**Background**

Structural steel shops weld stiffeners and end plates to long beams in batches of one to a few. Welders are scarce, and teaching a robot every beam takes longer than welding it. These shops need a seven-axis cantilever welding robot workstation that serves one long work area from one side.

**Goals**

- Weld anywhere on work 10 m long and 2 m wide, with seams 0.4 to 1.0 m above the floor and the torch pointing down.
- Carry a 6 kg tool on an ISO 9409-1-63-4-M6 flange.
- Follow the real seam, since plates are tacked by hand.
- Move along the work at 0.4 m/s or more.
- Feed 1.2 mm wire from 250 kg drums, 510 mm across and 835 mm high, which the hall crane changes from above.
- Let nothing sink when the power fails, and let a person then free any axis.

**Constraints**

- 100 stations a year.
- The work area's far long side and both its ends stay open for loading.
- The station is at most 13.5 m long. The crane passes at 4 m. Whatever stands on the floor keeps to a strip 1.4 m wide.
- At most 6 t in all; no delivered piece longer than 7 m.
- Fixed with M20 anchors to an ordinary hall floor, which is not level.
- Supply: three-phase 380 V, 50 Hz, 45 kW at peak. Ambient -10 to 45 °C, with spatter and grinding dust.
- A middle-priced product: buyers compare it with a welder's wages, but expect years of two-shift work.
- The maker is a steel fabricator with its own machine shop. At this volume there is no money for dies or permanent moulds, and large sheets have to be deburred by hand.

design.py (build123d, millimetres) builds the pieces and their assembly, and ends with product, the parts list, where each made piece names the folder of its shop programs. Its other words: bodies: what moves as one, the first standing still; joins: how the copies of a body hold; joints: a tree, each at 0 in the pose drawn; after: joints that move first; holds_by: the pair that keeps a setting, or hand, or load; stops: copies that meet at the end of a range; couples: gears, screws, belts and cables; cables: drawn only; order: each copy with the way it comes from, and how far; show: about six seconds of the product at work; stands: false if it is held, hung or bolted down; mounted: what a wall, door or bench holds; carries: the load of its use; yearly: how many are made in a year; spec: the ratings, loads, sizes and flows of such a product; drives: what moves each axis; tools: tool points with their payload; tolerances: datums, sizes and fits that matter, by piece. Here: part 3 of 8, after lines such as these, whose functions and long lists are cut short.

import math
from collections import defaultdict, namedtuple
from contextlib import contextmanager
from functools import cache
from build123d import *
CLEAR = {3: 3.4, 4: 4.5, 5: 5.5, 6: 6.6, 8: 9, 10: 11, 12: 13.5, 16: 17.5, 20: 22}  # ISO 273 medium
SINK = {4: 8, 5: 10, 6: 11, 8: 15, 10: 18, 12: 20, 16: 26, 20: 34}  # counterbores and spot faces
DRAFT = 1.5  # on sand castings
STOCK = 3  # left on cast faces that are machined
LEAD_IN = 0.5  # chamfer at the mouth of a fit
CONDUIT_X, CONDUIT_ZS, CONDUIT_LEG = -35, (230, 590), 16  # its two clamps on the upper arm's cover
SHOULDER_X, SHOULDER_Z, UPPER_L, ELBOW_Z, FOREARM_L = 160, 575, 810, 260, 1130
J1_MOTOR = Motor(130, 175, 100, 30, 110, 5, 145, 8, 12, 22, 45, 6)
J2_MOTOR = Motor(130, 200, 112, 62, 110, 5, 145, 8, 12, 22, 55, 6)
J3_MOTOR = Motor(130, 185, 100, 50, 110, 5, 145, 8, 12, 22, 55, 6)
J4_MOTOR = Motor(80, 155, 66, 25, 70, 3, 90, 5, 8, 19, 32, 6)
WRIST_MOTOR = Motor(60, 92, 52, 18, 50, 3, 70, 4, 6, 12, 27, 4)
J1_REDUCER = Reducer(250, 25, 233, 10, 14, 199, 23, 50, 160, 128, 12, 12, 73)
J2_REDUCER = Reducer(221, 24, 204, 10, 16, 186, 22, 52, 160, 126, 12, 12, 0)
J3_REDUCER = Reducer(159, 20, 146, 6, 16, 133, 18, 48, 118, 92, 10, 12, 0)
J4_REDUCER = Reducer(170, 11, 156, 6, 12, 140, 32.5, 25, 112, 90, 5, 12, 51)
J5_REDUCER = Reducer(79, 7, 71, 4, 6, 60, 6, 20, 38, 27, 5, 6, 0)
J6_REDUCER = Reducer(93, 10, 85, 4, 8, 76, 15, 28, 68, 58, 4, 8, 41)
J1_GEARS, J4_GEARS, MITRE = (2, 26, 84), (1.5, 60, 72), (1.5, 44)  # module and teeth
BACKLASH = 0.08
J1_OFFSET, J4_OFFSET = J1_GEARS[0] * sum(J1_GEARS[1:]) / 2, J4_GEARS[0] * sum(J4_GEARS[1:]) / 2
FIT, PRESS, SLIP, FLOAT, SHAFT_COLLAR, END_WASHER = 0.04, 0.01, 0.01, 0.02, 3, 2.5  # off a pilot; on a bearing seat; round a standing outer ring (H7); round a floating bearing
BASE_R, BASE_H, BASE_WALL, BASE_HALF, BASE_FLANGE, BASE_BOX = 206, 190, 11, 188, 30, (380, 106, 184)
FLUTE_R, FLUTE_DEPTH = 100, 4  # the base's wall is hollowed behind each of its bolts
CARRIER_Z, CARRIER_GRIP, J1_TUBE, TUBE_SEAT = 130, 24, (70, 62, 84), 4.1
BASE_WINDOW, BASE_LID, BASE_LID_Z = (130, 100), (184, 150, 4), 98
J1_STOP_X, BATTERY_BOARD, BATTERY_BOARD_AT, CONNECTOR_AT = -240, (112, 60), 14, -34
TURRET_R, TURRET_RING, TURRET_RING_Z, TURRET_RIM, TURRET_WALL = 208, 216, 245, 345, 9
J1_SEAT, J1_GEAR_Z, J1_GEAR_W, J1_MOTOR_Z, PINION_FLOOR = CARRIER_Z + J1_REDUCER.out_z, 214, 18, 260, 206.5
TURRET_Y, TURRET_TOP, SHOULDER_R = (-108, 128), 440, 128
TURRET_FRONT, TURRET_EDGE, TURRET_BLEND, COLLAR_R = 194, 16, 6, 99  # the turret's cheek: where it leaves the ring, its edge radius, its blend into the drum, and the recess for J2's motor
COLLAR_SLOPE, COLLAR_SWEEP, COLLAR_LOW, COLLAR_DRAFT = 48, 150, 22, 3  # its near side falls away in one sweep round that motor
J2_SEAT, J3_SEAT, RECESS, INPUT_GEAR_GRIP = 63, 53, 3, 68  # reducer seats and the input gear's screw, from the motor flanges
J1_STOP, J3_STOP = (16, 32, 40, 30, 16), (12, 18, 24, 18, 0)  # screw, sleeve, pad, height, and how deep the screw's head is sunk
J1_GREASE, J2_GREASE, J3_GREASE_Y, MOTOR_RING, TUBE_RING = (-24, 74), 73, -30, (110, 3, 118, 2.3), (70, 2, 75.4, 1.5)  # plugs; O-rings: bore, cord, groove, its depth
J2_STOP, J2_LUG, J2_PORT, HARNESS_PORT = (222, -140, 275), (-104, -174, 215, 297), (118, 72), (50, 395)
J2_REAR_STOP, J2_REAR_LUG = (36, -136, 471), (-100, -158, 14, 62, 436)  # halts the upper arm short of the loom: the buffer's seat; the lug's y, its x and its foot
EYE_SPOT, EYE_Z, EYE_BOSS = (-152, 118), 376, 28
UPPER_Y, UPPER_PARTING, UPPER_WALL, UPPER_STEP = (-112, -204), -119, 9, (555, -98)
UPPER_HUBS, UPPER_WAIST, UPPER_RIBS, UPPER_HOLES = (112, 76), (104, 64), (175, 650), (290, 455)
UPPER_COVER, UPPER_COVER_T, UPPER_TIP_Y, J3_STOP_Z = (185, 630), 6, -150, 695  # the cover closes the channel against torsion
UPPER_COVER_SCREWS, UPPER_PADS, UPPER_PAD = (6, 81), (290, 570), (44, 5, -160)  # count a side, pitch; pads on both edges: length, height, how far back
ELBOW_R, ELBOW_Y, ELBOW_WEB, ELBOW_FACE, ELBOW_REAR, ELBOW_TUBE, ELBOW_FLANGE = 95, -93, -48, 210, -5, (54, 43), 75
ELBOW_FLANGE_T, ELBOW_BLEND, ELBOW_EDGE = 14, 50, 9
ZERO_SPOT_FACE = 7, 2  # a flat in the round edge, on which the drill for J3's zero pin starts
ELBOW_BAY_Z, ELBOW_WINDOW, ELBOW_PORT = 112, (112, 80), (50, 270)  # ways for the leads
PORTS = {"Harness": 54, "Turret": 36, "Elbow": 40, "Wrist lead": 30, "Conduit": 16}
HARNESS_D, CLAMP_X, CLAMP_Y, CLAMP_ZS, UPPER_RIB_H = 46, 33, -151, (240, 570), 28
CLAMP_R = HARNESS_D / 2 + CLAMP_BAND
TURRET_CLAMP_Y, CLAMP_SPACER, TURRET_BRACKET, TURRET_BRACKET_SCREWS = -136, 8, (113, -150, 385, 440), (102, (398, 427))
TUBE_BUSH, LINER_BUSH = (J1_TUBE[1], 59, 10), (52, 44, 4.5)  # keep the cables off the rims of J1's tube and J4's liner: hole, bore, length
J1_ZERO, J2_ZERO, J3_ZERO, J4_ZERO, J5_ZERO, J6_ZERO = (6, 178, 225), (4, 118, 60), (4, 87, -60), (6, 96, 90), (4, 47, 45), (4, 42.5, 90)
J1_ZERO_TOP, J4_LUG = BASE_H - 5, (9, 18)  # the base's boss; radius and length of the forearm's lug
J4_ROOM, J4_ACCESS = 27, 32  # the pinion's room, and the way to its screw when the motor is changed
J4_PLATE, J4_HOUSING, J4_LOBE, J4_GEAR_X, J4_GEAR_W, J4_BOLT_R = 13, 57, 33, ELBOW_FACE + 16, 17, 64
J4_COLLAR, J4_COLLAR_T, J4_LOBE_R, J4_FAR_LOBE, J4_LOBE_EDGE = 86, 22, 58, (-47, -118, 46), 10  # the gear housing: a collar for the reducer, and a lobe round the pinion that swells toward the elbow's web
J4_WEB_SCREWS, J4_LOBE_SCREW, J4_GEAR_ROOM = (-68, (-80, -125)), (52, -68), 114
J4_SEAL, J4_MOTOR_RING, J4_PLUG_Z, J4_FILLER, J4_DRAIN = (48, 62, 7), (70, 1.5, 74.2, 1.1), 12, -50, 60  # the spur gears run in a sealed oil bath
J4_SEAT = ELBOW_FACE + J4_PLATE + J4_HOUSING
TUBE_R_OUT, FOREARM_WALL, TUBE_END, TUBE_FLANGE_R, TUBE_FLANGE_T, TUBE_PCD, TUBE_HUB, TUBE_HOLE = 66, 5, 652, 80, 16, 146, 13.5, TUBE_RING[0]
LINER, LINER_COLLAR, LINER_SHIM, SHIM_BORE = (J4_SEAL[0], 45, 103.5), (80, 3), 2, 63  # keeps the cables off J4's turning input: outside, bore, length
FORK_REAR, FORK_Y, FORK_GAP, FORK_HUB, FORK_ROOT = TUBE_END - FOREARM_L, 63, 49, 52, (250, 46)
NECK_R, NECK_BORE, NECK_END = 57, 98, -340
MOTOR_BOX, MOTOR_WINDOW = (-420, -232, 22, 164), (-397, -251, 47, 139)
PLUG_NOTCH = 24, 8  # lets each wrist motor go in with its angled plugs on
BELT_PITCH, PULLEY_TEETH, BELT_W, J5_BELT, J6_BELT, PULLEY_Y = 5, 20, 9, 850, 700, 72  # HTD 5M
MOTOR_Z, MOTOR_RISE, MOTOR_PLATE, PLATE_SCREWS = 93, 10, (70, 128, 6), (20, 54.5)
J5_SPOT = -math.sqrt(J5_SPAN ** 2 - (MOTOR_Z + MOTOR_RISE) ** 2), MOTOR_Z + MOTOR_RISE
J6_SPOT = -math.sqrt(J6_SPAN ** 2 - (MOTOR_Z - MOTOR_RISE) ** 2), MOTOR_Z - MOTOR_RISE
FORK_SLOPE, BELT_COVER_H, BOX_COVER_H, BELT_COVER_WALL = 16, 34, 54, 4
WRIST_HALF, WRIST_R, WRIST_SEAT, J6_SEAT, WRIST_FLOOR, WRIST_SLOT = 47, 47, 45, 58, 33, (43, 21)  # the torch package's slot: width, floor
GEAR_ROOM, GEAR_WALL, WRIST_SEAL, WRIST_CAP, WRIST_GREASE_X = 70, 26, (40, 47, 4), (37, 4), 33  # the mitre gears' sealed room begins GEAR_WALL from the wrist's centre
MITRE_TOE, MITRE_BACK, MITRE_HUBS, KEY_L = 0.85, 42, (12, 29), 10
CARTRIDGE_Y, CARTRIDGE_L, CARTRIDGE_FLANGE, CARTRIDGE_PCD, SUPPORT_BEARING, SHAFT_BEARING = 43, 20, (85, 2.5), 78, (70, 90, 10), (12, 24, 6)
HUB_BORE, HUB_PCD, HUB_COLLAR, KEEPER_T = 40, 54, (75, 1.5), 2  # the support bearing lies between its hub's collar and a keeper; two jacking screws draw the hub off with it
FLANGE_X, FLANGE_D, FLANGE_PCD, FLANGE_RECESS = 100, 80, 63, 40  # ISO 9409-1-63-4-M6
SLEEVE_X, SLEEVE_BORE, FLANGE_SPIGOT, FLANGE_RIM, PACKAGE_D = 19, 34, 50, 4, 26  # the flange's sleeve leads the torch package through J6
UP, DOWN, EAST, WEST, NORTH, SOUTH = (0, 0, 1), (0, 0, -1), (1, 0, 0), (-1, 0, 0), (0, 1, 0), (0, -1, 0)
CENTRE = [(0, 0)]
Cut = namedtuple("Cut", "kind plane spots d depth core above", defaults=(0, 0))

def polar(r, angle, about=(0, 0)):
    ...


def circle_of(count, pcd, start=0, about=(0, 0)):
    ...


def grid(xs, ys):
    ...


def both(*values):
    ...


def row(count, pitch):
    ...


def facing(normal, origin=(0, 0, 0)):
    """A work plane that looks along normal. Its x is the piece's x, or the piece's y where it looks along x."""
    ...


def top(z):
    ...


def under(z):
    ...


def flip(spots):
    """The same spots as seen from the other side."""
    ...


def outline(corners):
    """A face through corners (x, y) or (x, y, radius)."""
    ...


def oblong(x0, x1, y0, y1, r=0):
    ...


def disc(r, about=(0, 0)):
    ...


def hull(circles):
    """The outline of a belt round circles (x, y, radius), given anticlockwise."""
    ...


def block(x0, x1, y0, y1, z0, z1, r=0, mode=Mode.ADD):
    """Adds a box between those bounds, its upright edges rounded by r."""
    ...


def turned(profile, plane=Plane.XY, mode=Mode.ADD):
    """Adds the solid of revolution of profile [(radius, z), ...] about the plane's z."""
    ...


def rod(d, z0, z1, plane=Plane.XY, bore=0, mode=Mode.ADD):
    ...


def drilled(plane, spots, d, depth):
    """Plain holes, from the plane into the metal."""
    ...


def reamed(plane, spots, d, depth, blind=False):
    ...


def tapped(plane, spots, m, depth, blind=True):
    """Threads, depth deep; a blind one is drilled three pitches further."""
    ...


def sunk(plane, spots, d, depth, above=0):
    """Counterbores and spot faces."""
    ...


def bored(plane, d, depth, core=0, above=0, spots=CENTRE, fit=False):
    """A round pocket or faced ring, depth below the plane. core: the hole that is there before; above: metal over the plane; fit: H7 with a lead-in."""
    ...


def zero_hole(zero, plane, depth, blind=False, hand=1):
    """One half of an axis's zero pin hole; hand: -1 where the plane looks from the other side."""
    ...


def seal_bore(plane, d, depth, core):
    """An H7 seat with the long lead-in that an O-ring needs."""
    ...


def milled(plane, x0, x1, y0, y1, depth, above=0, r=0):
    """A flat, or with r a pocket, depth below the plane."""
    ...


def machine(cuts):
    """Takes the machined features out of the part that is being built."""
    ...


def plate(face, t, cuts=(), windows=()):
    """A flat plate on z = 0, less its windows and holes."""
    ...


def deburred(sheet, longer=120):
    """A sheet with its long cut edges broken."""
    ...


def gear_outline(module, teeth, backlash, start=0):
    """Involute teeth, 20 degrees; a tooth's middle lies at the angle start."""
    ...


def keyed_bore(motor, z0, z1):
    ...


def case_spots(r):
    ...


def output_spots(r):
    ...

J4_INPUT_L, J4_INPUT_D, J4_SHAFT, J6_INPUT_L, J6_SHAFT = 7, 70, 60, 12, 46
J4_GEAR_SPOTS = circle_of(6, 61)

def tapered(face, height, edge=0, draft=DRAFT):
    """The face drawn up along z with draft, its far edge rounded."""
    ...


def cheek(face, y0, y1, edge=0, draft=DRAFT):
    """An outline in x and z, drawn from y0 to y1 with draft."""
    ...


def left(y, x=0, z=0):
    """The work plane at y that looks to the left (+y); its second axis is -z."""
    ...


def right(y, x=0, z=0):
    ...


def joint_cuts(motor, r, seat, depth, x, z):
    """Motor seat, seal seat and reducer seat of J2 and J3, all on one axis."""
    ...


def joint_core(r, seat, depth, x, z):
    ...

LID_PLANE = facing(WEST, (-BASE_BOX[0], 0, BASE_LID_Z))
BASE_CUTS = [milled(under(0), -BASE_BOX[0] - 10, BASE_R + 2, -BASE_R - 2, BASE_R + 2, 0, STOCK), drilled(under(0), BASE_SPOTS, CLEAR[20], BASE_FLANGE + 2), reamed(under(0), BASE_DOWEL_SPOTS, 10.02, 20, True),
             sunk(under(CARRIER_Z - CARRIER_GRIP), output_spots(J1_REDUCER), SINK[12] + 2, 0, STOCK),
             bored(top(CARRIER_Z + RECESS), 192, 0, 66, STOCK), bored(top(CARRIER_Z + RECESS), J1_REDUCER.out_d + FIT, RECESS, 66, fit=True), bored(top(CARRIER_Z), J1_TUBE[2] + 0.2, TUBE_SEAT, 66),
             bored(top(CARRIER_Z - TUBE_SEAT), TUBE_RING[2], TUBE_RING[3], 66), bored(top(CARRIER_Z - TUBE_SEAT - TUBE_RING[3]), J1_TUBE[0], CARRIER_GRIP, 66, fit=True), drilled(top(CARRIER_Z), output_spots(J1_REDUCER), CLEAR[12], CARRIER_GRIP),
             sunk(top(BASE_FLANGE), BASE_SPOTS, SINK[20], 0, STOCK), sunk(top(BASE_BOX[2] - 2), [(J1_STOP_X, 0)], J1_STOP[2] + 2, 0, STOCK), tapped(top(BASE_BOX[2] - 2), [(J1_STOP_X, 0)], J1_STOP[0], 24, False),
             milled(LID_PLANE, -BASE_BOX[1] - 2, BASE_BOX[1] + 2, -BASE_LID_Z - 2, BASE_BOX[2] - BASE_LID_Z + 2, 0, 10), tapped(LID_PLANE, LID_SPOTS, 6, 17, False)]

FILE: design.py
BASE_ZERO = [zero_hole(J1_ZERO, top(J1_ZERO_TOP), 12, True)]


@cache
def base_outside():
    with BuildPart() as base:
        with Locations((0, 0, -STOCK)):
            add(tapered(disc(BASE_R), BASE_H + STOCK, 4))
        flute = [(0, -STOCK), (FLUTE_R, -STOCK), (FLUTE_R + (BASE_H + STOCK) * math.tan(math.radians(DRAFT)), BASE_H), (0, BASE_H)]
        for spot in circle_of(4, 2 * (BASE_R + FLUTE_R - FLUTE_DEPTH), 45):
            turned(flute, facing(UP, (*spot, 0)), Mode.SUBTRACT)
        with Locations((0, 0, -STOCK)):
            add(tapered(oblong(-BASE_HALF, BASE_HALF, -BASE_HALF, BASE_HALF, 22), BASE_FLANGE + STOCK + 2, 2))
            add(tapered(oblong(-BASE_BOX[0] - 5.5, 0, -BASE_BOX[1], BASE_BOX[1], 14), BASE_BOX[2] + STOCK, 6, 1.1))
        turned([(0, CARRIER_Z + RECESS + STOCK), (92, CARRIER_Z + RECESS + STOCK), (95, CARRIER_Z - 8, 4), (186, CARRIER_Z - 8, 6), (190, BASE_H), (0, BASE_H)], mode=Mode.SUBTRACT)
        with Locations((0, 0, CARRIER_Z - 10)):
            add(tapered(hull([(*polar(r, J1_ZERO[2]), 11) for r in (J1_ZERO[1], J1_ZERO[1] + 6)]), J1_ZERO_TOP - CARRIER_Z + 10))
    return base.part


@cache
def base_casting():
    inner, deck = BASE_R - BASE_WALL, CARRIER_Z - CARRIER_GRIP - 2
    with BuildPart() as room:
        with Locations((0, 0, -STOCK)):
            add(tapered(oblong(12 - BASE_BOX[0], -100, BASE_WALL - BASE_BOX[1], BASE_BOX[1] - BASE_WALL, 8), BASE_BOX[2] - BASE_WALL + STOCK, 5))
        rod(2 * BASE_R - 6, deck + 4, BASE_H, mode=Mode.SUBTRACT)
        rod(48, BASE_BOX[2] - 26, BASE_H, facing(UP, (J1_STOP_X + 5, 0, 0)), mode=Mode.SUBTRACT)
        turned([(0, -STOCK), (inner - 8, -STOCK), (inner - 8, 24), (inner - 1, 36), (inner - 3, deck + 6, 6), (100, deck + 6), (90, deck), (33, deck), (33, CARRIER_Z + RECESS + STOCK), (0, CARRIER_Z + RECESS + STOCK)])
        extrude(LID_PLANE * oblong(-BASE_WINDOW[0] / 2, BASE_WINDOW[0] / 2, -BASE_WINDOW[1] / 2, BASE_WINDOW[1] / 2, 15), 20, both=True)
    with BuildPart() as base:
        add(base_outside())
        add(room.part, mode=Mode.SUBTRACT)
    return base.part


def finished(casting, cuts):
    with BuildPart() as part:
        add(casting)
        machine(cuts)
    return part.part


@cache
def make_arm_base():
    return finished(base_casting(), BASE_CUTS + BASE_ZERO)


J1_MOTOR_PLANE = facing(UP, (-J1_OFFSET, 0, J1_MOTOR_Z))
J1_CEILING = J1_GEAR_Z + J1_GEAR_W + 4
J2_STOP_PLANE, RECESS_TOP = facing(EAST, J2_STOP), TURRET_TOP + 12
J2_PORT_PLANE = Plane(Pos(0, STOCK, RECESS_TOP) * Rot(-COLLAR_DRAFT, 0, 0) * Pos(*J2_PORT))
TURRET_CUTS = [bored(under(J1_SEAT), 276, 0, J1_REDUCER.pilot - 2 * STOCK, STOCK), seal_bore(under(J1_SEAT), J1_REDUCER.pilot, J1_REDUCER.back + 2, 182),
               bored(under(J1_CEILING), 90, 10, 76, 0, fit=True), tapped(under(J1_SEAT), case_spots(J1_REDUCER), J1_REDUCER.screw, 17),
               milled(J1_MOTOR_PLANE, -72, 72, -72, 72, 0, STOCK, 12), bored(J1_MOTOR_PLANE, *MOTOR_RING[2:]),
               bored(J1_MOTOR_PLANE.offset(-MOTOR_RING[3]), J1_MOTOR.pilot, 6 - MOTOR_RING[3], fit=True), bored(J1_MOTOR_PLANE.offset(-6), 62, J1_MOTOR_Z - 6 - PINION_FLOOR),
               tapped(J1_MOTOR_PLANE, circle_of(4, J1_MOTOR.pcd, 45), 8, 15), sunk(top(EYE_Z), [EYE_SPOT], 36, 0, STOCK), tapped(top(EYE_Z), [EYE_SPOT], 12, 23),
               *joint_cuts(J2_MOTOR, J2_REDUCER, J2_SEAT, -TURRET_Y[0], SHOULDER_X, SHOULDER_Z), sunk(J2_STOP_PLANE, CENTRE, 32, 0, 6), tapped(J2_STOP_PLANE, CENTRE, 8, 14)]
J2_REAR_PLANE = facing(UP, J2_REAR_STOP)
TURRET_REAR_STOP = [sunk(J2_REAR_PLANE, CENTRE, 32, 0, STOCK), tapped(J2_REAR_PLANE, CENTRE, 8, 14)]
TURRET_GREASE = [tapped(top(J1_MOTOR_Z - 6), grid([J1_GREASE[0]], both(J1_GREASE[1])), 8, J1_MOTOR_Z - 6 - J1_CEILING, False), tapped(left(0, SHOULDER_X, SHOULDER_Z), grid(both(J2_GREASE), [0]), 8, 24, False)]
TURRET_ZEROS = [zero_hole(J1_ZERO, under(BASE_H), 24, hand=-1), zero_hole(J2_ZERO, right(TURRET_Y[0], SHOULDER_X, SHOULDER_Z), 10, True)]
TURRET_SEAT_Y, TURRET_WALL_X, TURRET_BRACKET_SPOTS = TURRET_Y[0] + 2, HARNESS_PORT[0] + CLAMP_R + CLAMP_SPACER, grid([TURRET_BRACKET_SCREWS[0]], TURRET_BRACKET_SCREWS[1])
TURRET_CLAMP_CUTS = [milled(right(TURRET_SEAT_Y), TURRET_WALL_X - 2, TURRET_BRACKET[0] + 4, TURRET_BRACKET[2] - 4, TURRET_BRACKET[3] + 4, 0, STOCK, 7), tapped(right(TURRET_SEAT_Y), TURRET_BRACKET_SPOTS, 6, 14, False)]


def shoulder_outline(inset):
    r, z = 22 - inset, TURRET_RING_Z + 8
    return hull([(22, z, r), (TURRET_FRONT - 22, z, r), (SHOULDER_X, SHOULDER_Z, SHOULDER_R - inset), (22, TURRET_TOP - 22, r)])


def beyond_sweep(inset):
    """What lies outside the cheek's near side, which is flat beside the drum and then sweeps down to the collar."""
    flat, low, slope = TURRET_Y[1] - inset, COLLAR_LOW - inset, math.radians(COLLAR_SLOPE)
    knee = TURRET_TOP - inset * math.tan(slope / 2)
    return Plane.YZ * outline([(flat, 0), (flat, knee, 30 - inset), (low, knee + (flat - low) / math.tan(slope), COLLAR_SWEEP + inset), (low, 2 * SHOULDER_Z), (TURRET_R, 2 * SHOULDER_Z), (TURRET_R, 0)])


def motor_recess(wall):
    """The hollow in which J2's motor sits, open toward the rear, and so much wall round it."""
    circles = [(SHOULDER_X, SHOULDER_Z, COLLAR_R), (-40, RECESS_TOP + 50, 50), (SHOULDER_X - 12, RECESS_TOP + 75, 75)]
    return cheek(hull([(x, z, r + wall) for x, z, r in circles]), STOCK - wall, TURRET_Y[1] + 10, 0, -COLLAR_DRAFT)


@cache
def turret_outside():
    """Parted at y = 0."""
    with BuildPart() as neck:
        add(cheek(shoulder_outline(0), 0, TURRET_Y[1] + 5))
        extrude(beyond_sweep(0), 400, both=True, mode=Mode.SUBTRACT)
        fillet(neck.edges().filter_by(lambda edge: edge.bounding_box().min.Y > COLLAR_LOW / 2), TURRET_EDGE)
        add(cheek(shoulder_outline(0), 0, TURRET_Y[0], 8))
        add(motor_recess(0), mode=Mode.SUBTRACT)
    with BuildPart() as turret:
        turned([(0, TURRET_RING_Z - 20), (TURRET_R, TURRET_RING_Z - 20), (TURRET_R, TURRET_RIM, 8), (0, TURRET_RIM + 18)])
        block(TURRET_FRONT - 8, TURRET_R, -TURRET_R, TURRET_R, 0, TURRET_TOP, mode=Mode.SUBTRACT)  # the drum ends inside the cheek
        turned([(0, J1_SEAT - STOCK), (134, J1_SEAT - STOCK), (136, BASE_H - 2), (TURRET_RING, BASE_H + 6, 3), (TURRET_RING, 212), (TURRET_RING - 4, 216), (TURRET_RING, 220), (TURRET_RING, TURRET_RING_Z - 2, 6), (0, TURRET_RING_Z + 18)])
        add(neck.part)
        fillet(turret.edges(Select.NEW).filter_by(lambda edge: edge.center().Z > TURRET_RING_Z + 25), TURRET_BLEND)
        add(cheek(oblong(90, J2_STOP[0] + 6, *J2_LUG[2:], 16), *J2_LUG[:2], 6))  # J2's stops
        add(cheek(oblong(*J2_REAR_LUG[2:], J2_REAR_STOP[2] + STOCK, 6), *J2_REAR_LUG[:2], 4))
        for y in both(34):
            add(cheek(oblong(190, 246, BASE_H + 7, 232, 10), 0, y, 6))  # J1's striker
    return turret.part


@cache
def turret_casting():
    inner, w = TURRET_R - TURRET_WALL, TURRET_WALL
    with BuildSketch() as section:  # the cheek is hollow up to J2's housing
        add(shoulder_outline(w + 2))
        add(disc(SHOULDER_R - 4, (SHOULDER_X, SHOULDER_Z)), mode=Mode.SUBTRACT)
        fillet(section.vertices().filter_by(lambda corner: corner.Y > TURRET_TOP), 8)
    with BuildPart() as room:
        extrude(right(TURRET_Y[0] + w) * section.face(), 2 * TURRET_Y[1], dir=NORTH)
        fillet(room.faces().sort_by(Axis.Y)[0].edges(), 4)
        extrude(beyond_sweep(w + 1), 400, both=True, mode=Mode.SUBTRACT)
        fillet(room.edges().filter_by(lambda edge: edge.bounding_box().min.Y > 0), 6)
        add(motor_recess(w + 1), mode=Mode.SUBTRACT)
        with BuildPart():
            turned([(0, J1_MOTOR_Z - 6), (102, J1_MOTOR_Z - 6, 10), (104, 214, 5), (inner, 208, 6), (inner, TURRET_RIM - w + 1, 6), (0, TURRET_RIM + 18 - w)])
            block(TURRET_FRONT - 20, TURRET_R, -TURRET_R, TURRET_R, TURRET_RING_Z - 12, TURRET_TOP, mode=Mode.SUBTRACT)
        with BuildSketch(Plane.XY.offset(300)):  # the well's mouth
            Circle(inner - 3)
            with Locations((-8, 0)):
                Rectangle(400, 500, align=(Align.MIN, Align.CENTER), mode=Mode.SUBTRACT)
        extrude(amount=70)
        extrude(Plane.YZ * oblong(TURRET_Y[0] + 24, TURRET_Y[1] - 24, 300, TURRET_TOP - 26, 15), 20, both=True)
        rod(204, 200, J1_MOTOR_Z - 6, mode=Mode.SUBTRACT)
        block(-J1_OFFSET - 68, -40, -68, 68, 200, J1_MOTOR_Z + STOCK, 16, Mode.SUBTRACT)
        turned([(0, J1_SEAT - STOCK), (J1_REDUCER.pilot / 2 - STOCK, J1_SEAT - STOCK), (J1_REDUCER.pilot / 2 - STOCK, J1_SEAT + J1_REDUCER.back - 1), (91, J1_SEAT + J1_REDUCER.back - 1), (91, J1_CEILING, 3), (38, J1_CEILING), (38, 280), (0, 280)])
        rod(PORTS["Turret"], -25, 5, J2_PORT_PLANE)  # for the J2 motor's leads
        rod(PORTS["Harness"], 0, 10 - TURRET_Y[0], right(0, *HARNESS_PORT))
    with BuildPart() as turret:
        add(turret_outside())
        add(room.part, mode=Mode.SUBTRACT)
        joint_core(J2_REDUCER, J2_SEAT, -TURRET_Y[0], SHOULDER_X, SHOULDER_Z)
        turned([(0, TURRET_RIM - 25), (EYE_BOSS / 2, TURRET_RIM - 25, 10), (EYE_BOSS / 2, EYE_Z + STOCK), (0, EYE_Z + STOCK)], facing(UP, (*EYE_SPOT, 0)))
    return turret.part


@cache
def make_turret():
    return finished(turret_casting(), TURRET_CUTS + TURRET_GREASE + TURRET_ZEROS + TURRET_CLAMP_CUTS + TURRET_REAR_STOP)


def upper_half(z):
    return UPPER_WAIST[0] + (UPPER_WAIST[1] - UPPER_WAIST[0]) * z / UPPER_L


def upper_outline(inset):
    with BuildSketch() as shape:
        add(outline([(way * (upper_half(z) - inset), z) for way, z in ((1, 0), (1, UPPER_L), (-1, UPPER_L), (-1, 0))]))
        Circle(UPPER_HUBS[0] - inset)
        with Locations((0, UPPER_L)):
            Circle(UPPER_HUBS[1] - inset)
        fillet([v for v in shape.vertices() if 10 < v.Y < UPPER_L - 10], 150 + inset)
    return shape.face()


UPPER_COVER_SPOTS = [(way * round(upper_half(z) - 15), z) for z in (sum(UPPER_COVER) / 2 + v for v in row(*UPPER_COVER_SCREWS)) for way in (-1, 1)]
UPPER_COVER_CUTS = [tapped(top(UPPER_COVER_T), grid([CONDUIT_X + CONDUIT_LEG], CONDUIT_ZS), 6, UPPER_COVER_T, False)]
J2_OUT, J3_OUT = -J2_SEAT - J2_REDUCER.out_z, -J3_SEAT - J3_REDUCER.out_z
HUB_GRIP = 22
UPPER_CUTS = [cut for r, y, z in ((J2_REDUCER, J2_OUT, 0), (J3_REDUCER, J3_OUT, UPPER_L)) for cut in (
    bored(left(y + RECESS, 0, z), r.out_d + FIT, RECESS, fit=True), drilled(left(y, 0, z), output_spots(r), CLEAR[r.out_screw], HUB_GRIP),
    sunk(right(y - HUB_GRIP, 0, z), output_spots(r), SINK[r.out_screw] + 2, 0, STOCK))] + [
    drilled(left(UPPER_Y[0]), flip(grid([0], UPPER_HOLES)), 20, 12), sunk(left(UPPER_Y[0]), flip(grid([0], UPPER_HOLES)), 44, 2), tapped(left(UPPER_STEP[1]), [(0, -J3_STOP_Z)], J3_STOP[0], 24, False),
    sunk(right(CLAMP_Y), grid([CLAMP_X], CLAMP_ZS), 28, 0, STOCK), tapped(right(CLAMP_Y), grid([CLAMP_X], CLAMP_ZS), 6, 13),
    milled(right(UPPER_Y[1]), -UPPER_HUBS[0], UPPER_HUBS[0], -UPPER_HUBS[0], UPPER_COVER[1] + 30, 0, STOCK), tapped(right(UPPER_Y[1]), UPPER_COVER_SPOTS, 8, 17)]
UPPER_ZEROS = [zero_hole(J2_ZERO, left(UPPER_Y[0]), 11, hand=-1), zero_hole(J3_ZERO, left(UPPER_STEP[1], 0, UPPER_L), 25, hand=-1)]


@cache
def upper_arm_casting():
    """An open channel, parted just behind its inner face."""
    floor, rim = UPPER_PARTING - 3, UPPER_Y[1] - STOCK
    with BuildPart() as step:  # the face steps in toward the elbow
        add(cheek(upper_outline(0), UPPER_PARTING, UPPER_STEP[1], 5))
        ramp = [(UPPER_Y[0] - 1, -200), (UPPER_Y[0] - 1, UPPER_STEP[0] - 25), (UPPER_STEP[1] + 1, UPPER_STEP[0] + 15), (0, UPPER_STEP[0] + 15), (0, -200)]
        extrude(Plane.YZ * outline(ramp), 200, both=True, mode=Mode.SUBTRACT)
        block(-200, 200, -200, 0, -200, UPPER_STEP[0] - 25, mode=Mode.SUBTRACT)
    with BuildPart() as pocket:
        add(cheek(upper_outline(UPPER_WALL), rim, floor, 6))
        for r, y, z in ((J2_REDUCER, J2_OUT, 0), (J3_REDUCER, J3_OUT, UPPER_L)):
            add(cheek(disc(r.out_pcd / 2 + 15, (0, z)), floor + 1, y - HUB_GRIP - 2, 0, 10), mode=Mode.SUBTRACT)
        for z in UPPER_RIBS:
            add(cheek(oblong(-120, 120, z - 5, z + 5, 2), floor + 1, floor - UPPER_RIB_H, 0, 2), mode=Mode.SUBTRACT)
        for z in CLAMP_ZS:
            add(cheek(disc(11, (CLAMP_X, z)), floor + 1, CLAMP_Y - STOCK, 0, 2), mode=Mode.SUBTRACT)
        for k, (x, z) in enumerate(UPPER_COVER_SPOTS):  # the first pair is large enough to take the sprue
            add(cheek(disc(15 if k < 2 else 11, (x, z)), floor + 1, rim), mode=Mode.SUBTRACT)
    with BuildPart() as arm:
        add(cheek(upper_outline(0), UPPER_PARTING, rim))
        add(cheek(upper_outline(0), UPPER_PARTING, UPPER_Y[0], 5))
        add(step.part)
        length, height, back = UPPER_PAD
        for z in UPPER_PADS:
            pads = oblong(-upper_half(z) - height, upper_half(z) + height, z - length / 2, z + length / 2, 4)
            for y in (back, UPPER_Y[0] - 3):
                add(cheek(pads, UPPER_PARTING, y, 2))
        add(pocket.part, mode=Mode.SUBTRACT)
        tip = UPPER_L + UPPER_HUBS[1] + 1  # the rim falls away toward the elbow
        extrude(Plane.YZ * outline([(rim, UPPER_COVER[1] + 5), (UPPER_TIP_Y, tip), (rim - 1, tip), (rim - 1, UPPER_COVER[1] + 5)]), 200, both=True, mode=Mode.SUBTRACT)
    return arm.part


@cache
def make_upper_arm():
    return finished(upper_arm_casting(), UPPER_CUTS + UPPER_ZEROS)


@cache
def make_upper_arm_cover():
    shape = outline([(way * round(upper_half(z) - 2), z, 8) for way, z in ((1, UPPER_COVER[0]), (1, UPPER_COVER[1]), (-1, UPPER_COVER[1]), (-1, UPPER_COVER[0]))])
    return deburred(plate(shape, UPPER_COVER_T, [drilled(top(UPPER_COVER_T), UPPER_COVER_SPOTS, CLEAR[8], UPPER_COVER_T), *UPPER_COVER_CUTS]))


J4_RING_BOLTS = [polar(J4_BOLT_R, a) for a in (-30, 30, 90, 150, 210)]
J4_WEB_BOLTS, J4_SHORT_BOLTS = grid(J4_WEB_SCREWS[:1], J4_WEB_SCREWS[1]), [J4_LOBE_SCREW]
J4_BOLTS = J4_RING_BOLTS + J4_WEB_BOLTS
J4_DOWELS = [polar(J4_BOLT_R, a) for a in (0, 180)]
FEEDER_SPOTS = circle_of(4, sum(ELBOW_TUBE), 45)
ELBOW_FRONT, ELBOW_BACK = facing(EAST, (ELBOW_FACE, 0, ELBOW_Z)), facing(WEST, (ELBOW_REAR, 0, ELBOW_Z))
ELBOW_CUTS = [*joint_cuts(J3_MOTOR, J3_REDUCER, J3_SEAT, -ELBOW_Y, 0, 0),
              milled(ELBOW_FRONT, ELBOW_Y - 2, ELBOW_FLANGE + 2, -185, ELBOW_FLANGE + 2, 0, 10), tapped(ELBOW_FRONT, J4_BOLTS, 6, 15), reamed(ELBOW_FRONT, J4_DOWELS, 6.02, 11, True),
              bored(ELBOW_BACK, 2 * ELBOW_TUBE[0] + 6, 0, 2 * ELBOW_TUBE[1], 8), tapped(ELBOW_BACK, FEEDER_SPOTS, 5, 12)]
ELBOW_GREASE = [Cut("tap", facing(out, Vector(out) * (ELBOW_R - 0.5) + Vector(0, J3_GREASE_Y, 0)), CENTRE, 8, 14, 30) for out in (WEST, DOWN)]
ELBOW_ZERO = [sunk(right(ELBOW_Y), [polar(*J3_ZERO[1:])], *ZERO_SPOT_FACE), zero_hole(J3_ZERO, right(ELBOW_Y + ZERO_SPOT_FACE[1]), 8, True)]


def elbow_outline():
    """The web falls from J3's boss, and levels out into the gear housing's lobe."""
    crest, front = ELBOW_Z + J4_FAR_LOBE[1] - J4_FAR_LOBE[2], ELBOW_FACE + 6
    with BuildSketch() as shape:
        add(hull([(0, 0, ELBOW_R), (front - 52, crest + 18, 18), (front - 52, ELBOW_Z - 14, 18), (45, ELBOW_Z - 45, 18)]))
        add(oblong(100, front, crest, ELBOW_Z - 20, ELBOW_EDGE + 3))
        fillet(shape.vertices().filter_by(lambda corner: abs(corner.Y - crest) < 0.01).sort_by(Axis.X)[0], ELBOW_BLEND)
    return shape.face()


@cache
def elbow_outside():
    """Parted at y = 0."""
    r, face = ELBOW_TUBE[0], ELBOW_FACE
    with BuildPart() as elbow:
        add(cheek(elbow_outline(), 0, ELBOW_Y, ELBOW_EDGE))
        u, v, lobe = J4_FAR_LOBE
        with BuildPart(mode=Mode.SUBTRACT):  # its far corner rounds off into the lobe
            block(face - 70, face + 10, ELBOW_Y - 1, u, 0, ELBOW_Z + v)
            turned([(0, face - 71), (lobe + 110, face - 71), (lobe + 16, face - 38, 30), (lobe + 0.5, face - 6, 20), (lobe + 0.5, face + 11), (0, face + 11)], facing(EAST, (0, u, ELBOW_Z + v)), Mode.SUBTRACT)
        add(cheek(disc(ELBOW_R), 0, STOCK))
        turned([(0, ELBOW_REAR - 6), (r, ELBOW_REAR - STOCK), (r, face - 42, 25), (ELBOW_FLANGE, face - ELBOW_FLANGE_T, 10), (ELBOW_FLANGE, face + STOCK), (0, face + 7)], facing(EAST, (0, 0, ELBOW_Z)))
        pocket = hull([(ELBOW_WINDOW[0] + 8, ELBOW_WINDOW[1] - 4, 26), (face - 48, ELBOW_BAY_Z + 22, 16), (face - 48, ELBOW_Z - 72, 16), (56, ELBOW_Z - 72, 16), (36, 122, 16)])
        add(cheek(pocket, ELBOW_Y - 1, ELBOW_WEB - 10, 6, 3), mode=Mode.SUBTRACT)
    return elbow.part


@cache
def elbow_casting():
    with BuildPart() as bay:  # for the J4 motor
        extrude(Plane.YZ * oblong(ELBOW_WEB, 120, ELBOW_BAY_Z, ELBOW_Z - ELBOW_TUBE[0] - 1, 5), 300, both=True)
        rod(PORTS["Elbow"], -10, 10 - ELBOW_WEB, right(0, *ELBOW_WINDOW))
    with BuildPart() as elbow:
        add(elbow_outside())
        add(bay.part, mode=Mode.SUBTRACT)
        rod(2 * ELBOW_TUBE[1], ELBOW_REAR - 10, ELBOW_FACE + 10, facing(EAST, (0, 0, ELBOW_Z)), mode=Mode.SUBTRACT)
        rod(PORTS["Wrist lead"], 0, 70, right(0, *ELBOW_PORT), mode=Mode.SUBTRACT)
        joint_core(J3_REDUCER, J3_SEAT, -ELBOW_Y, 0, 0)
    return elbow.part


@cache
def make_elbow():
    return finished(elbow_casting(), ELBOW_CUTS + ELBOW_GREASE + ELBOW_ZERO)


FOREARM_REAR, LINER_SEAT = J4_SEAT + J4_REDUCER.out_z - RECESS, LINER_SHIM + LINER_COLLAR[1]
LINER_FLOOR = under(FOREARM_REAR + RECESS + LINER_SEAT + 0.1)
TUBE_SPOTS, TUBE_DOWELS = circle_of(8, TUBE_PCD, 22.5), circle_of(2, TUBE_PCD)
# The tube is centred on the reducer's output, and stays 1 mm clear of its case.
FOREARM_CUTS = [bored(under(FOREARM_REAR), 2 * TUBE_R_OUT + 6, 0, TUBE_HOLE - 6, 8), bored(under(FOREARM_REAR), J4_REDUCER.out_d + FIT, RECESS, TUBE_HOLE - 6, fit=True),
                bored(under(FOREARM_REAR + RECESS), LINER_COLLAR[0] + 0.4, LINER_SEAT + 0.1, TUBE_HOLE - 6), bored(LINER_FLOOR, *TUBE_RING[2:], TUBE_HOLE - 6), bored(LINER_FLOOR, TUBE_HOLE, TUBE_HUB + 2 - LINER_SEAT, TUBE_HOLE - 6),
                drilled(under(FOREARM_REAR + RECESS), output_spots(J4_REDUCER), CLEAR[5], TUBE_HUB + 2),
                Cut("back", under(FOREARM_REAR + RECESS + TUBE_HUB), CENTRE, J4_REDUCER.out_pcd + 14, 4, TUBE_HOLE),
                bored(top(TUBE_END), 2 * TUBE_FLANGE_R + 6, 0, 2 * (TUBE_R_OUT - FOREARM_WALL - 4), 8), drilled(top(TUBE_END), TUBE_SPOTS, CLEAR[6], TUBE_FLANGE_T + 4), reamed(top(TUBE_END), TUBE_DOWELS, 6.02, 10, True),
                Cut("step", under(TUBE_END - TUBE_FLANGE_T), CENTRE, 2 * TUBE_FLANGE_R + 6, 0, 2 * TUBE_R_OUT + 2, 6)]
FOREARM_ZERO = [zero_hole(J4_ZERO, under(FOREARM_REAR + 4), J4_LUG[1] + 2)]  # the tube is fitted half a turn round, with this lug away from J3


@cache
def forearm_outside():
    """Along z; parted through its axis."""
    r, flange = TUBE_R_OUT, TUBE_END - TUBE_FLANGE_T
    with BuildPart() as tube:
        turned([(0, FOREARM_REAR - STOCK), (r, FOREARM_REAR - STOCK), (r, flange - 12), (r + 2.5, flange - 2), (TUBE_FLANGE_R, flange - 2), (TUBE_FLANGE_R, TUBE_END + STOCK), (0, TUBE_END + STOCK)])
        r_lug, length = J4_LUG
        add(cheek(oblong(-r_lug - 3, r_lug + 3, FOREARM_REAR + 4, FOREARM_REAR + 4 + length, 3), 20 - r, -J4_ZERO[1] - r_lug, 3))
    return tube.part


@cache
def forearm_casting():
    inner, hub = TUBE_R_OUT - FOREARM_WALL, FOREARM_REAR + RECESS + TUBE_HUB + 2
    with BuildPart() as tube:
        add(forearm_outside())
        turned([(0, FOREARM_REAR - 10), (TUBE_HOLE / 2 - 3, FOREARM_REAR - 10), (TUBE_HOLE / 2 - 3, hub), (inner, hub, 8), (inner, TUBE_END - 45), (inner - 4, TUBE_END - 25), (inner - 4, TUBE_END + 10), (0, TUBE_END + 10)], mode=Mode.SUBTRACT)
    return tube.part


@cache
def make_forearm_tube():
    return finished(forearm_casting(), FOREARM_CUTS + FOREARM_ZERO)


def on_fork(u, v):
    """A spot u behind the wrist's centre along the fork, and v beside its middle."""
    return polar(v, 90 - FORK_SLOPE, polar(u, 180 - FORK_SLOPE))


def fork_outline(grow):
    return hull([(0, 0, FORK_HUB + grow), (*on_fork(FORK_ROOT[0], 0), FORK_ROOT[1] + grow)])

def box_outline(grow):
    x0, x1, z0, z1 = MOTOR_BOX
    return oblong(x0 - grow, x1 + grow, z0 - grow, z1 + grow, 11 + grow)


BELT_COVER_SPOTS = grid((MOTOR_BOX[0] + 10, MOTOR_BOX[1] - 10), (MOTOR_BOX[2] + 10, MOTOR_BOX[3] - 10)) + [on_fork(75, v) for v in both(41)]
PLATE_SPOTS = grid(both(PLATE_SCREWS[0]), both(PLATE_SCREWS[1]))
FORK_BACK = facing(WEST, (FORK_REAR, 0, 0))
J5_SEAT, SUPPORT_CORE = -WRIST_SEAT - J5_REDUCER.out_z + J5_REDUCER.flange, CARTRIDGE_FLANGE[0] + 1 - 2 * STOCK
FORK_CUTS = [milled(right(-FORK_Y), MOTOR_BOX[0] - 4, FORK_HUB + 4, -FORK_HUB - 4, MOTOR_BOX[3] + 4, 0, STOCK), bored(right(-FORK_Y), J5_REDUCER.od + 3, FORK_Y + J5_SEAT, 54),
             bored(right(J5_SEAT), J5_REDUCER.pilot, -J5_SEAT - FORK_GAP, 54, fit=True), tapped(right(J5_SEAT), case_spots(J5_REDUCER), 4, -J5_SEAT - FORK_GAP, False),
             tapped(right(-FORK_Y), BELT_COVER_SPOTS, 4, 9), tapped(right(-FORK_Y, J5_SPOT[0], MOTOR_Z), PLATE_SPOTS, 5, 11),
             milled(left(FORK_Y), MOTOR_BOX[0] - 4, FORK_HUB + 4, -MOTOR_BOX[3] - 4, FORK_HUB + 4, 0, STOCK), bored(left(FORK_Y), SUPPORT_BEARING[1] + FLOAT, SUPPORT_BEARING[2], SUPPORT_CORE, fit=True), bored(left(FORK_Y - SUPPORT_BEARING[2]), CARTRIDGE_FLANGE[0] + 1, 4, SUPPORT_CORE),
             tapped(left(FORK_Y), flip(BELT_COVER_SPOTS), 4, 9), tapped(left(FORK_Y, J6_SPOT[0], MOTOR_Z), PLATE_SPOTS, 5, 11),
             bored(FORK_BACK, 2 * TUBE_FLANGE_R + 6, 0, NECK_BORE, 8), tapped(FORK_BACK, TUBE_SPOTS, 6, 18, False), reamed(FORK_BACK, TUBE_DOWELS, 6, 10, True)]
FORK_ZERO = [zero_hole(J5_ZERO, right(-FORK_Y), FORK_Y - FORK_GAP)]


@cache
def fork_outside():
    """x = 0 at the wrist's centre; parted at y = 0."""
    rear, flange = FORK_REAR, FORK_REAR + TUBE_FLANGE_T
    with BuildPart() as fork:
        turned([(0, rear - 7), (TUBE_FLANGE_R, rear - STOCK), (TUBE_FLANGE_R, flange, 2), (NECK_R + 6, flange + 2, 3), (NECK_R, MOTOR_BOX[0] - 6), (NECK_R, NECK_END), (0, NECK_END + 4)], facing(EAST))
        for y in both(FORK_Y + STOCK):
            add(cheek(box_outline(1.5), 0, y))
            add(cheek(fork_outline(1.5), 0, y))
    return fork.part


@cache
def fork_casting():
    mouth, floor = FORK_REAR + TUBE_FLANGE_T + 20, MOTOR_BOX[2] - 1.5
    with BuildPart() as room:
        extrude(Plane.XY.offset(-100) * oblong(MOTOR_BOX[1] + 2, 100, -FORK_GAP, FORK_GAP, 10), 300, dir=UP)
        rod(NECK_BORE, FORK_REAR - 10, MOTOR_BOX[1] - 40, facing(EAST))
        extrude(Plane.XZ * outline([(mouth, -90), (mouth, -55, 20), (NECK_END - 2, -5, 20), (NECK_END - 2, floor), (NECK_END + 30, floor), (NECK_END + 30, -90)]), 90, both=True)  # the torch cable leaves the tube here
        extrude(Plane.XZ.offset(10) * outline([(mouth, -90), (mouth, floor, 25), (NECK_END, floor), (NECK_END, -90)]), 100, dir=NORTH)
        block(MOTOR_BOX[0] - 6, MOTOR_BOX[1] + 1, -70, 70, floor, 200, mode=Mode.SUBTRACT)
        extrude(Plane.XZ * oblong(*MOTOR_WINDOW, 8), FORK_Y + STOCK, both=True)
        for (x, _), z0, z1 in ((J5_SPOT, MOTOR_WINDOW[2] - PLUG_NOTCH[1], MOTOR_Z), (J6_SPOT, MOTOR_Z, MOTOR_WINDOW[3] + PLUG_NOTCH[1])):
            extrude(Plane.XZ * oblong(x - PLUG_NOTCH[0] / 2, x + PLUG_NOTCH[0] / 2, z0, z1, 4), FORK_Y + STOCK, both=True)
        extrude(Plane.XZ * oblong(MOTOR_BOX[0] + 8, MOTOR_BOX[1] - 8, MOTOR_BOX[2] + 7, MOTOR_BOX[3] - 7, 8), FORK_Y - 18, both=True)
        extrude(Plane.XY * oblong(MOTOR_BOX[0] - 20, MOTOR_BOX[0] + 40, -18, 18, 12), 46, dir=UP)  # for the motors' leads
        rod(54, 0, FORK_Y + STOCK, right(0))
        rod(SUPPORT_CORE, 0, FORK_Y + STOCK, left(0))
    with BuildPart() as fork:
        add(fork_outside())
        add(room.part, mode=Mode.SUBTRACT)
    return fork.part


@cache
def make_wrist_fork():
    return finished(fork_casting(), FORK_CUTS + FORK_ZERO)


@cache
def belt_cover_casting():
    """The right-hand cover: its rim on z = 0, the fork's x and z as x and y."""
    w = BELT_COVER_WALL
    with BuildPart() as room:
        with Locations((0, 0, -STOCK)):
            add(tapered(fork_outline(-w), BELT_COVER_H - w + STOCK, 3))
            add(tapered(box_outline(-w), BOX_COVER_H - w + STOCK, 3))
        for x, y in BELT_COVER_SPOTS:
            turned([(0, -STOCK), (8, -STOCK), (9.5, BOX_COVER_H), (0, BOX_COVER_H)], facing(UP, (x, y, 0)), Mode.SUBTRACT)
    with BuildPart() as cover:
        add(belt_cover_outside())
        add(room.part, mode=Mode.SUBTRACT)
    return cover.part


@cache
def belt_cover_outside():
    with BuildPart() as cover:
        with Locations((0, 0, -STOCK)):
            add(tapered(fork_outline(0), BELT_COVER_H + STOCK, 7))
            add(tapered(box_outline(0), BOX_COVER_H + STOCK, 5))
    return cover.part


COVER_GRIP = 28


def belt_cover_cuts(hand):
    """hand: 1 for the right cover, -1 for the left."""
    spots = [(x, hand * y) for x, y in BELT_COVER_SPOTS]
    return [milled(under(0), MOTOR_BOX[0] - 2, FORK_HUB + 2, *sorted((hand * (FORK_HUB + 2), -hand * (MOTOR_BOX[3] + 2))), 0, STOCK),
            sunk(top(COVER_GRIP), spots, SINK[4], 0, BOX_COVER_H - COVER_GRIP), drilled(top(COVER_GRIP), spots, CLEAR[4], COVER_GRIP)]


@cache
def make_right_belt_cover():
    return finished(belt_cover_casting(), belt_cover_cuts(1))


@cache
def make_left_belt_cover():
    with BuildPart() as cover:
        add(make_right_belt_cover())
        mirror(about=Plane.XZ, mode=Mode.REPLACE)
    return cover.part


# ================================================================ arm: machined pieces
def j4_outline():
    return hull([(0, 0, ELBOW_FLANGE), J4_FAR_LOBE, (0, -J4_OFFSET, J4_LOBE_R)])


def j4_collar_outline():
    return hull([(0, J4_ZERO[1], J4_LUG[0] - 0.5), (0, 0, J4_COLLAR)])


@cache
def j4_rounded_outline():
    """The lobe's front edge is rounded along this, which leaves the lobe on both sides short of the collar."""
    with BuildSketch() as shape:
        add(j4_outline())
        add(oblong(-2 * J4_COLLAR, 2 * J4_COLLAR, -ELBOW_FLANGE, J4_COLLAR))
        fillet(shape.vertices().filter_by(lambda corner: abs(corner.Y + ELBOW_FLANGE) < 0.01 and abs(corner.X) < 2 * J4_COLLAR - 1), 15)
    return shape.face()


J4_MOTOR_SPOT = [(0, -J4_OFFSET)]
J4_PLATE_CUTS = [bored(top(J4_PLATE), J4_MOTOR.pilot, J4_PLATE, spots=J4_MOTOR_SPOT, fit=True), bored(top(J4_PLATE), *J4_SEAL[1:], fit=True), bored(top(J4_PLATE - J4_SEAL[2]), LINER_BUSH[0], J4_PLATE - J4_SEAL[2]),
                 drilled(top(J4_PLATE), J4_BOLTS + J4_SHORT_BOLTS, CLEAR[6], J4_PLATE),
                 tapped(top(J4_PLATE), circle_of(4, J4_MOTOR.pcd, 45, J4_MOTOR_SPOT[0]), 5, J4_PLATE, False), reamed(top(J4_PLATE), J4_DOWELS, 6, J4_PLATE)]
J4_RING_GROOVE = bored(under(0), *J4_MOTOR_RING[2:], J4_MOTOR.pilot, spots=flip(J4_MOTOR_SPOT))
J4_GRIP, LOBE_GRIP, J4_FLOOR = 15, 24, J4_HOUSING - J4_REDUCER.back - 1
J4_FRONT_CUTS = [seal_bore(top(J4_HOUSING), J4_REDUCER.pilot, J4_HOUSING - J4_FLOOR, 0), tapped(top(J4_HOUSING), case_spots(J4_REDUCER), J4_REDUCER.screw, 16),
                 sunk(top(J4_FLOOR), J4_RING_BOLTS, SINK[6], J4_FLOOR - J4_GRIP), sunk(top(J4_LOBE), J4_WEB_BOLTS, SINK[6], J4_LOBE - LOBE_GRIP)]
J4_BACK_CUTS = [bored(under(0), J4_GEAR_ROOM, J4_FLOOR + 1), bored(under(0), 98, J4_ROOM, spots=flip(J4_MOTOR_SPOT)), bored(under(J4_ROOM), J4_ACCESS, J4_LOBE - J4_ROOM, spots=flip(J4_MOTOR_SPOT)),
                drilled(under(0), flip(J4_BOLTS), CLEAR[6], LOBE_GRIP), tapped(under(0), flip(J4_SHORT_BOLTS), 6, 14), reamed(under(0), J4_DOWELS, 6.02, 11, True)]
J4_FRONT_CUTS += [bored(top(J4_HOUSING), J4_ACCESS, J4_HOUSING - J4_LOBE + 1, spots=J4_MOTOR_SPOT), zero_hole(J4_ZERO, top(J4_HOUSING), J4_HOUSING - J4_LOBE)]
J4_PLUGS = [tapped(Plane((*polar(r + 0.2, angle, about), J4_PLUG_Z), x_dir=UP, z_dir=(*polar(1, angle), 0)), CENTRE, 8, depth, False)  # filler and drain, as the arm hangs
            for r, angle, about, depth in ((J4_LOBE_R, J4_FILLER, J4_MOTOR_SPOT[0], 10), (ELBOW_FLANGE, J4_DRAIN, (0, 0), 19))]


@cache
def make_j4_motor_plate():
    return plate(j4_outline(), J4_PLATE, J4_PLATE_CUTS + [J4_RING_GROOVE])


@cache
def make_j4_gear_housing():
    with BuildPart() as housing:
        extrude(j4_rounded_outline(), J4_LOBE, dir=UP)
        fillet(housing.faces().sort_by(Axis.Z)[-1].edges().filter_by(lambda edge: edge.center().Y < 0.1 - ELBOW_FLANGE), J4_LOBE_EDGE)
        extrude(j4_collar_outline(), J4_HOUSING, dir=UP)
        extrude(j4_outline(), J4_HOUSING, dir=UP, mode=Mode.INTERSECT)
        extrude(Pos(0, 0, J4_HOUSING) * j4_collar_outline(), J4_COLLAR_T, dir=DOWN)
        machine(J4_FRONT_CUTS + J4_BACK_CUTS + J4_PLUGS)
    return housing.part


def pinion_profile(module, teeth, width, motor):
    """z = 0 at the motor's flange. The hub bears on the shaft's collar, and the end screw on the toothed face."""
    bore, tip, back, face = motor.shaft / 2, module * (teeth + 2) / 2, motor.pilot_h + SHAFT_COLLAR, motor.shaft_l + 1
    return [(bore, back + LEAD_IN), (bore + LEAD_IN, back), (bore + 7, back), (bore + 7, face - width), (tip, face - width), (tip, face), (bore, face)]


def pinion(module, teeth, width, motor):
    face = motor.shaft_l + 1
    with BuildPart() as gear:
        turned(pinion_profile(module, teeth, width, motor)[:4] + [(motor.shaft / 2, face - width)])
        extrude(Pos(0, 0, face - width) * gear_outline(module, teeth, BACKLASH), width, dir=UP)
        keyed_bore(motor, 0, face)
    return gear.part


@cache
def make_shaft_end_washer():
    return lathed([(3.3, 0), (14, 0), (14, END_WASHER), (3.3, END_WASHER)])


@cache
def make_pinion_washer():
    return lathed([(6.75, 0), (26, 0), (26, 5), (6.75, 5)])


@cache
def make_j1_pinion():
    return pinion(J1_GEARS[0], J1_GEARS[1], J1_GEAR_W + 1, J1_MOTOR)


@cache
def make_j4_pinion():
    return pinion(J4_GEARS[0], J4_GEARS[1], J4_GEAR_W, J4_MOTOR)


J4_GEAR_BORE, J4_GEAR_GRIP, J4_GEAR_SEAT = J4_REDUCER.bore, 8, J4_SEAT - J4_REDUCER.back - J4_INPUT_L - J4_GEAR_X
J4_GEAR_CUTS = [sunk(under(0), J4_GEAR_SPOTS, 7.5, J4_GEAR_SEAT - J4_GEAR_GRIP), drilled(under(J4_GEAR_SEAT - J4_GEAR_GRIP), J4_GEAR_SPOTS, CLEAR[4], J4_GEAR_GRIP)]


@cache
def make_j4_gear():
    with BuildPart() as gear:
        extrude(gear_outline(J4_GEARS[0], J4_GEARS[2], BACKLASH), J4_GEAR_W, dir=UP)
        rod(J4_GEAR_BORE, 0, J4_GEAR_W, mode=Mode.SUBTRACT)
        rod(J4_INPUT_D, J4_GEAR_SEAT, J4_GEAR_W, mode=Mode.SUBTRACT)
        machine(J4_GEAR_CUTS)
    return gear.part


J1_TUBE_PROFILE = [(J1_TUBE[1] / 2, -20), (J1_TUBE[0] / 2 - 1, -20), (J1_TUBE[0] / 2 - FIT / 2, -19), (J1_TUBE[0] / 2 - FIT / 2, -4), (J1_TUBE[2] / 2, -4), (J1_TUBE[2] / 2, 0), (J1_TUBE[0] / 2, 0),
                   (J1_TUBE[0] / 2, J1_MOTOR_Z - CARRIER_Z - 7), (J1_TUBE[0] / 2 - 2.5, J1_MOTOR_Z - CARRIER_Z), (J1_TUBE[1] / 2, J1_MOTOR_Z - CARRIER_Z)]
J4_LINER_PROFILE = [(LINER[1] / 2, -LINER[2]), (LINER[0] / 2 - 0.7, -LINER[2]), (LINER[0] / 2, 3 - LINER[2]), (LINER[0] / 2, LINER_SHIM - TUBE_HUB), (LINER_COLLAR[0] / 2, LINER_SHIM - TUBE_HUB), (LINER_COLLAR[0] / 2, LINER_SEAT - TUBE_HUB),
                    (TUBE_HOLE / 2 - 0.06, LINER_SEAT - TUBE_HUB), (TUBE_HOLE / 2 - 0.06, -1), (TUBE_HOLE / 2 - 1, 0), (LINER[1] / 2 + 7, 0), (LINER[1] / 2 + 3, -2), (LINER[1] / 2 + 0.8, -5), (LINER[1] / 2, -9)]
SHAFT_R, SHAFT_ENDS, CARTRIDGE_END = WRIST_MOTOR.shaft / 2, (MITRE_BACK - 12, PULLEY_Y + 18), CARTRIDGE_Y + CARTRIDGE_L
BEVEL_SHAFT_PROFILE = [(0, SHAFT_ENDS[0]), (SHAFT_R - 0.5, SHAFT_ENDS[0]), (SHAFT_R, SHAFT_ENDS[0] + 0.5), (SHAFT_R, MITRE_BACK), (7.5, MITRE_BACK), (7.5, CARTRIDGE_Y), (SHAFT_R + PRESS / 2, CARTRIDGE_Y), (SHAFT_R + PRESS / 2, CARTRIDGE_END),
                       (SHAFT_R, CARTRIDGE_END + 1), (SHAFT_R, SHAFT_ENDS[1] - 0.5), (SHAFT_R - 0.5, SHAFT_ENDS[1]), (0, SHAFT_ENDS[1])]
KEY_ZS, KEY_DEPTH = (sum((SHAFT_ENDS[0], MITRE_BACK)) / 2, PULLEY_Y + 10), 2.5  # DIN 6885
SEAT_R, SEAT_W = (SHAFT_BEARING[1] + SLIP) / 2, SHAFT_BEARING[2]
CARTRIDGE_SEAT = WRIST_HALF - CARTRIDGE_Y
CARTRIDGE_RIM, CARTRIDGE_R, NOSE_R = CARTRIDGE_SEAT + CARTRIDGE_FLANGE[1], (GEAR_ROOM - FIT) / 2, (HUB_BORE - FIT) / 2
CARTRIDGE_PROFILE = [(SEAT_R + 0.3, 0), (CARTRIDGE_R - 0.5, 0), (CARTRIDGE_R, 0.5), (CARTRIDGE_R, CARTRIDGE_SEAT), (CARTRIDGE_FLANGE[0] / 2, CARTRIDGE_SEAT), (CARTRIDGE_FLANGE[0] / 2, CARTRIDGE_RIM), (NOSE_R, CARTRIDGE_RIM),
                     (NOSE_R, CARTRIDGE_L - 0.5), (NOSE_R - 0.5, CARTRIDGE_L), (SEAT_R + 0.3, CARTRIDGE_L), (SEAT_R, CARTRIDGE_L - 0.3), (SEAT_R, CARTRIDGE_L - SEAT_W), (10.5, CARTRIDGE_L - SEAT_W), (10.5, SEAT_W), (SEAT_R, SEAT_W), (SEAT_R, 0.3)]
CARTRIDGE_SPOTS, HUB_SPOTS = circle_of(6, CARTRIDGE_PCD, 30), circle_of(4, HUB_PCD)
CARTRIDGE_CUTS = [drilled(under(CARTRIDGE_SEAT), CARTRIDGE_SPOTS, CLEAR[3], CARTRIDGE_FLANGE[1]), tapped(top(CARTRIDGE_RIM), HUB_SPOTS, 4, CARTRIDGE_RIM, False)]
HUB_L, HUB_R = CARTRIDGE_L - CARTRIDGE_RIM, (SUPPORT_BEARING[0] + PRESS) / 2
HUB_SEAT = HUB_L - SUPPORT_BEARING[2]
HUB_PROFILE = [(HUB_BORE / 2 + LEAD_IN, 0), (HUB_R, 0), (HUB_R, HUB_SEAT - HUB_COLLAR[1]), (HUB_COLLAR[0] / 2, HUB_SEAT - HUB_COLLAR[1]), (HUB_COLLAR[0] / 2, HUB_SEAT), (HUB_R, HUB_SEAT),
               (HUB_R, HUB_L - LEAD_IN), (HUB_R - LEAD_IN, HUB_L), (HUB_BORE / 2, HUB_L), (HUB_BORE / 2, LEAD_IN)]
HUB_CUTS = [drilled(top(HUB_L), HUB_SPOTS, CLEAR[4], HUB_L), tapped(top(HUB_L), circle_of(2, HUB_PCD, 45), 4, HUB_L, False)]
J6_OUT = J6_SEAT + J6_REDUCER.out_z
TOOL_SPOTS, TOOL_DOWEL = circle_of(4, FLANGE_PCD, 45), [(0, FLANGE_PCD / 2)]
SLEEVE_R, SPIGOT_R = WRIST_SEAL[0] / 2, (FLANGE_SPIGOT - FIT) / 2
FLANGE_PROFILE = [(SLEEVE_R - 1.5, SLEEVE_X), (SLEEVE_R - 0.8, SLEEVE_X), (SLEEVE_R, SLEEVE_X + 2), (SLEEVE_R, J6_OUT - RECESS + 0.5), (SPIGOT_R - 0.5, J6_OUT - RECESS + 0.5), (SPIGOT_R, J6_OUT - RECESS + 1), (SPIGOT_R, J6_OUT),
                  (J6_REDUCER.od / 2, J6_OUT), (J6_REDUCER.od / 2, J6_OUT + FLANGE_RIM), (FLANGE_D / 2, J6_OUT + FLANGE_RIM), (FLANGE_D / 2, FLANGE_X - 0.5), (FLANGE_D / 2 - 0.5, FLANGE_X),
                  (FLANGE_RECESS / 2 + 0.5, FLANGE_X), (FLANGE_RECESS / 2, FLANGE_X - 0.5), (FLANGE_RECESS / 2, FLANGE_X - 6), (SLEEVE_BORE / 2, FLANGE_X - 6), (SLEEVE_BORE / 2, SLEEVE_X + 8), (SLEEVE_BORE / 2 + 0.4, SLEEVE_X + 3)]
FLANGE_CUTS = [sunk(top(FLANGE_X), output_spots(J6_REDUCER), SINK[4], 6), drilled(top(FLANGE_X - 6), output_spots(J6_REDUCER), CLEAR[4], FLANGE_X - 6 - J6_OUT),
               tapped(top(FLANGE_X), TOOL_SPOTS, 6, FLANGE_X - J6_OUT, False), reamed(top(FLANGE_X), TOOL_DOWEL, 6, 8, True), zero_hole(J6_ZERO, under(J6_OUT), FLANGE_RIM, hand=-1)]


def lathed(profile, cuts=()):
    with BuildPart() as part:
        turned(profile)
        machine(cuts)
    return part.part


@cache
def make_j1_cable_tube():
    return lathed(J1_TUBE_PROFILE)


@cache
def make_j4_cable_liner():
    return lathed(J4_LINER_PROFILE)


@cache
def make_liner_shim():  # keeps the liner's collar off the end of the input shaft
    return lathed([(SHIM_BORE / 2, 0), (LINER_COLLAR[0] / 2, 0), (LINER_COLLAR[0] / 2, LINER_SHIM), (SHIM_BORE / 2, LINER_SHIM)])


@cache
def make_bevel_shaft():
    with BuildPart() as shaft:
        turned(BEVEL_SHAFT_PROFILE)
        for z in KEY_ZS:
            with BuildSketch(facing(EAST, (SHAFT_R, 0, z))):
                SlotOverall(KEY_L, WRIST_MOTOR.key, rotation=90)
            extrude(amount=-KEY_DEPTH, mode=Mode.SUBTRACT)
    return shaft.part


@cache
def make_shaft_key():
    with BuildPart() as key:
        with BuildSketch():
            SlotOverall(KEY_L, WRIST_MOTOR.key)
        extrude(amount=WRIST_MOTOR.key)
        chamfer(key.faces().sort_by(Axis.Z)[0].edges() + key.faces().sort_by(Axis.Z)[-1].edges(), 0.2)
    return key.part
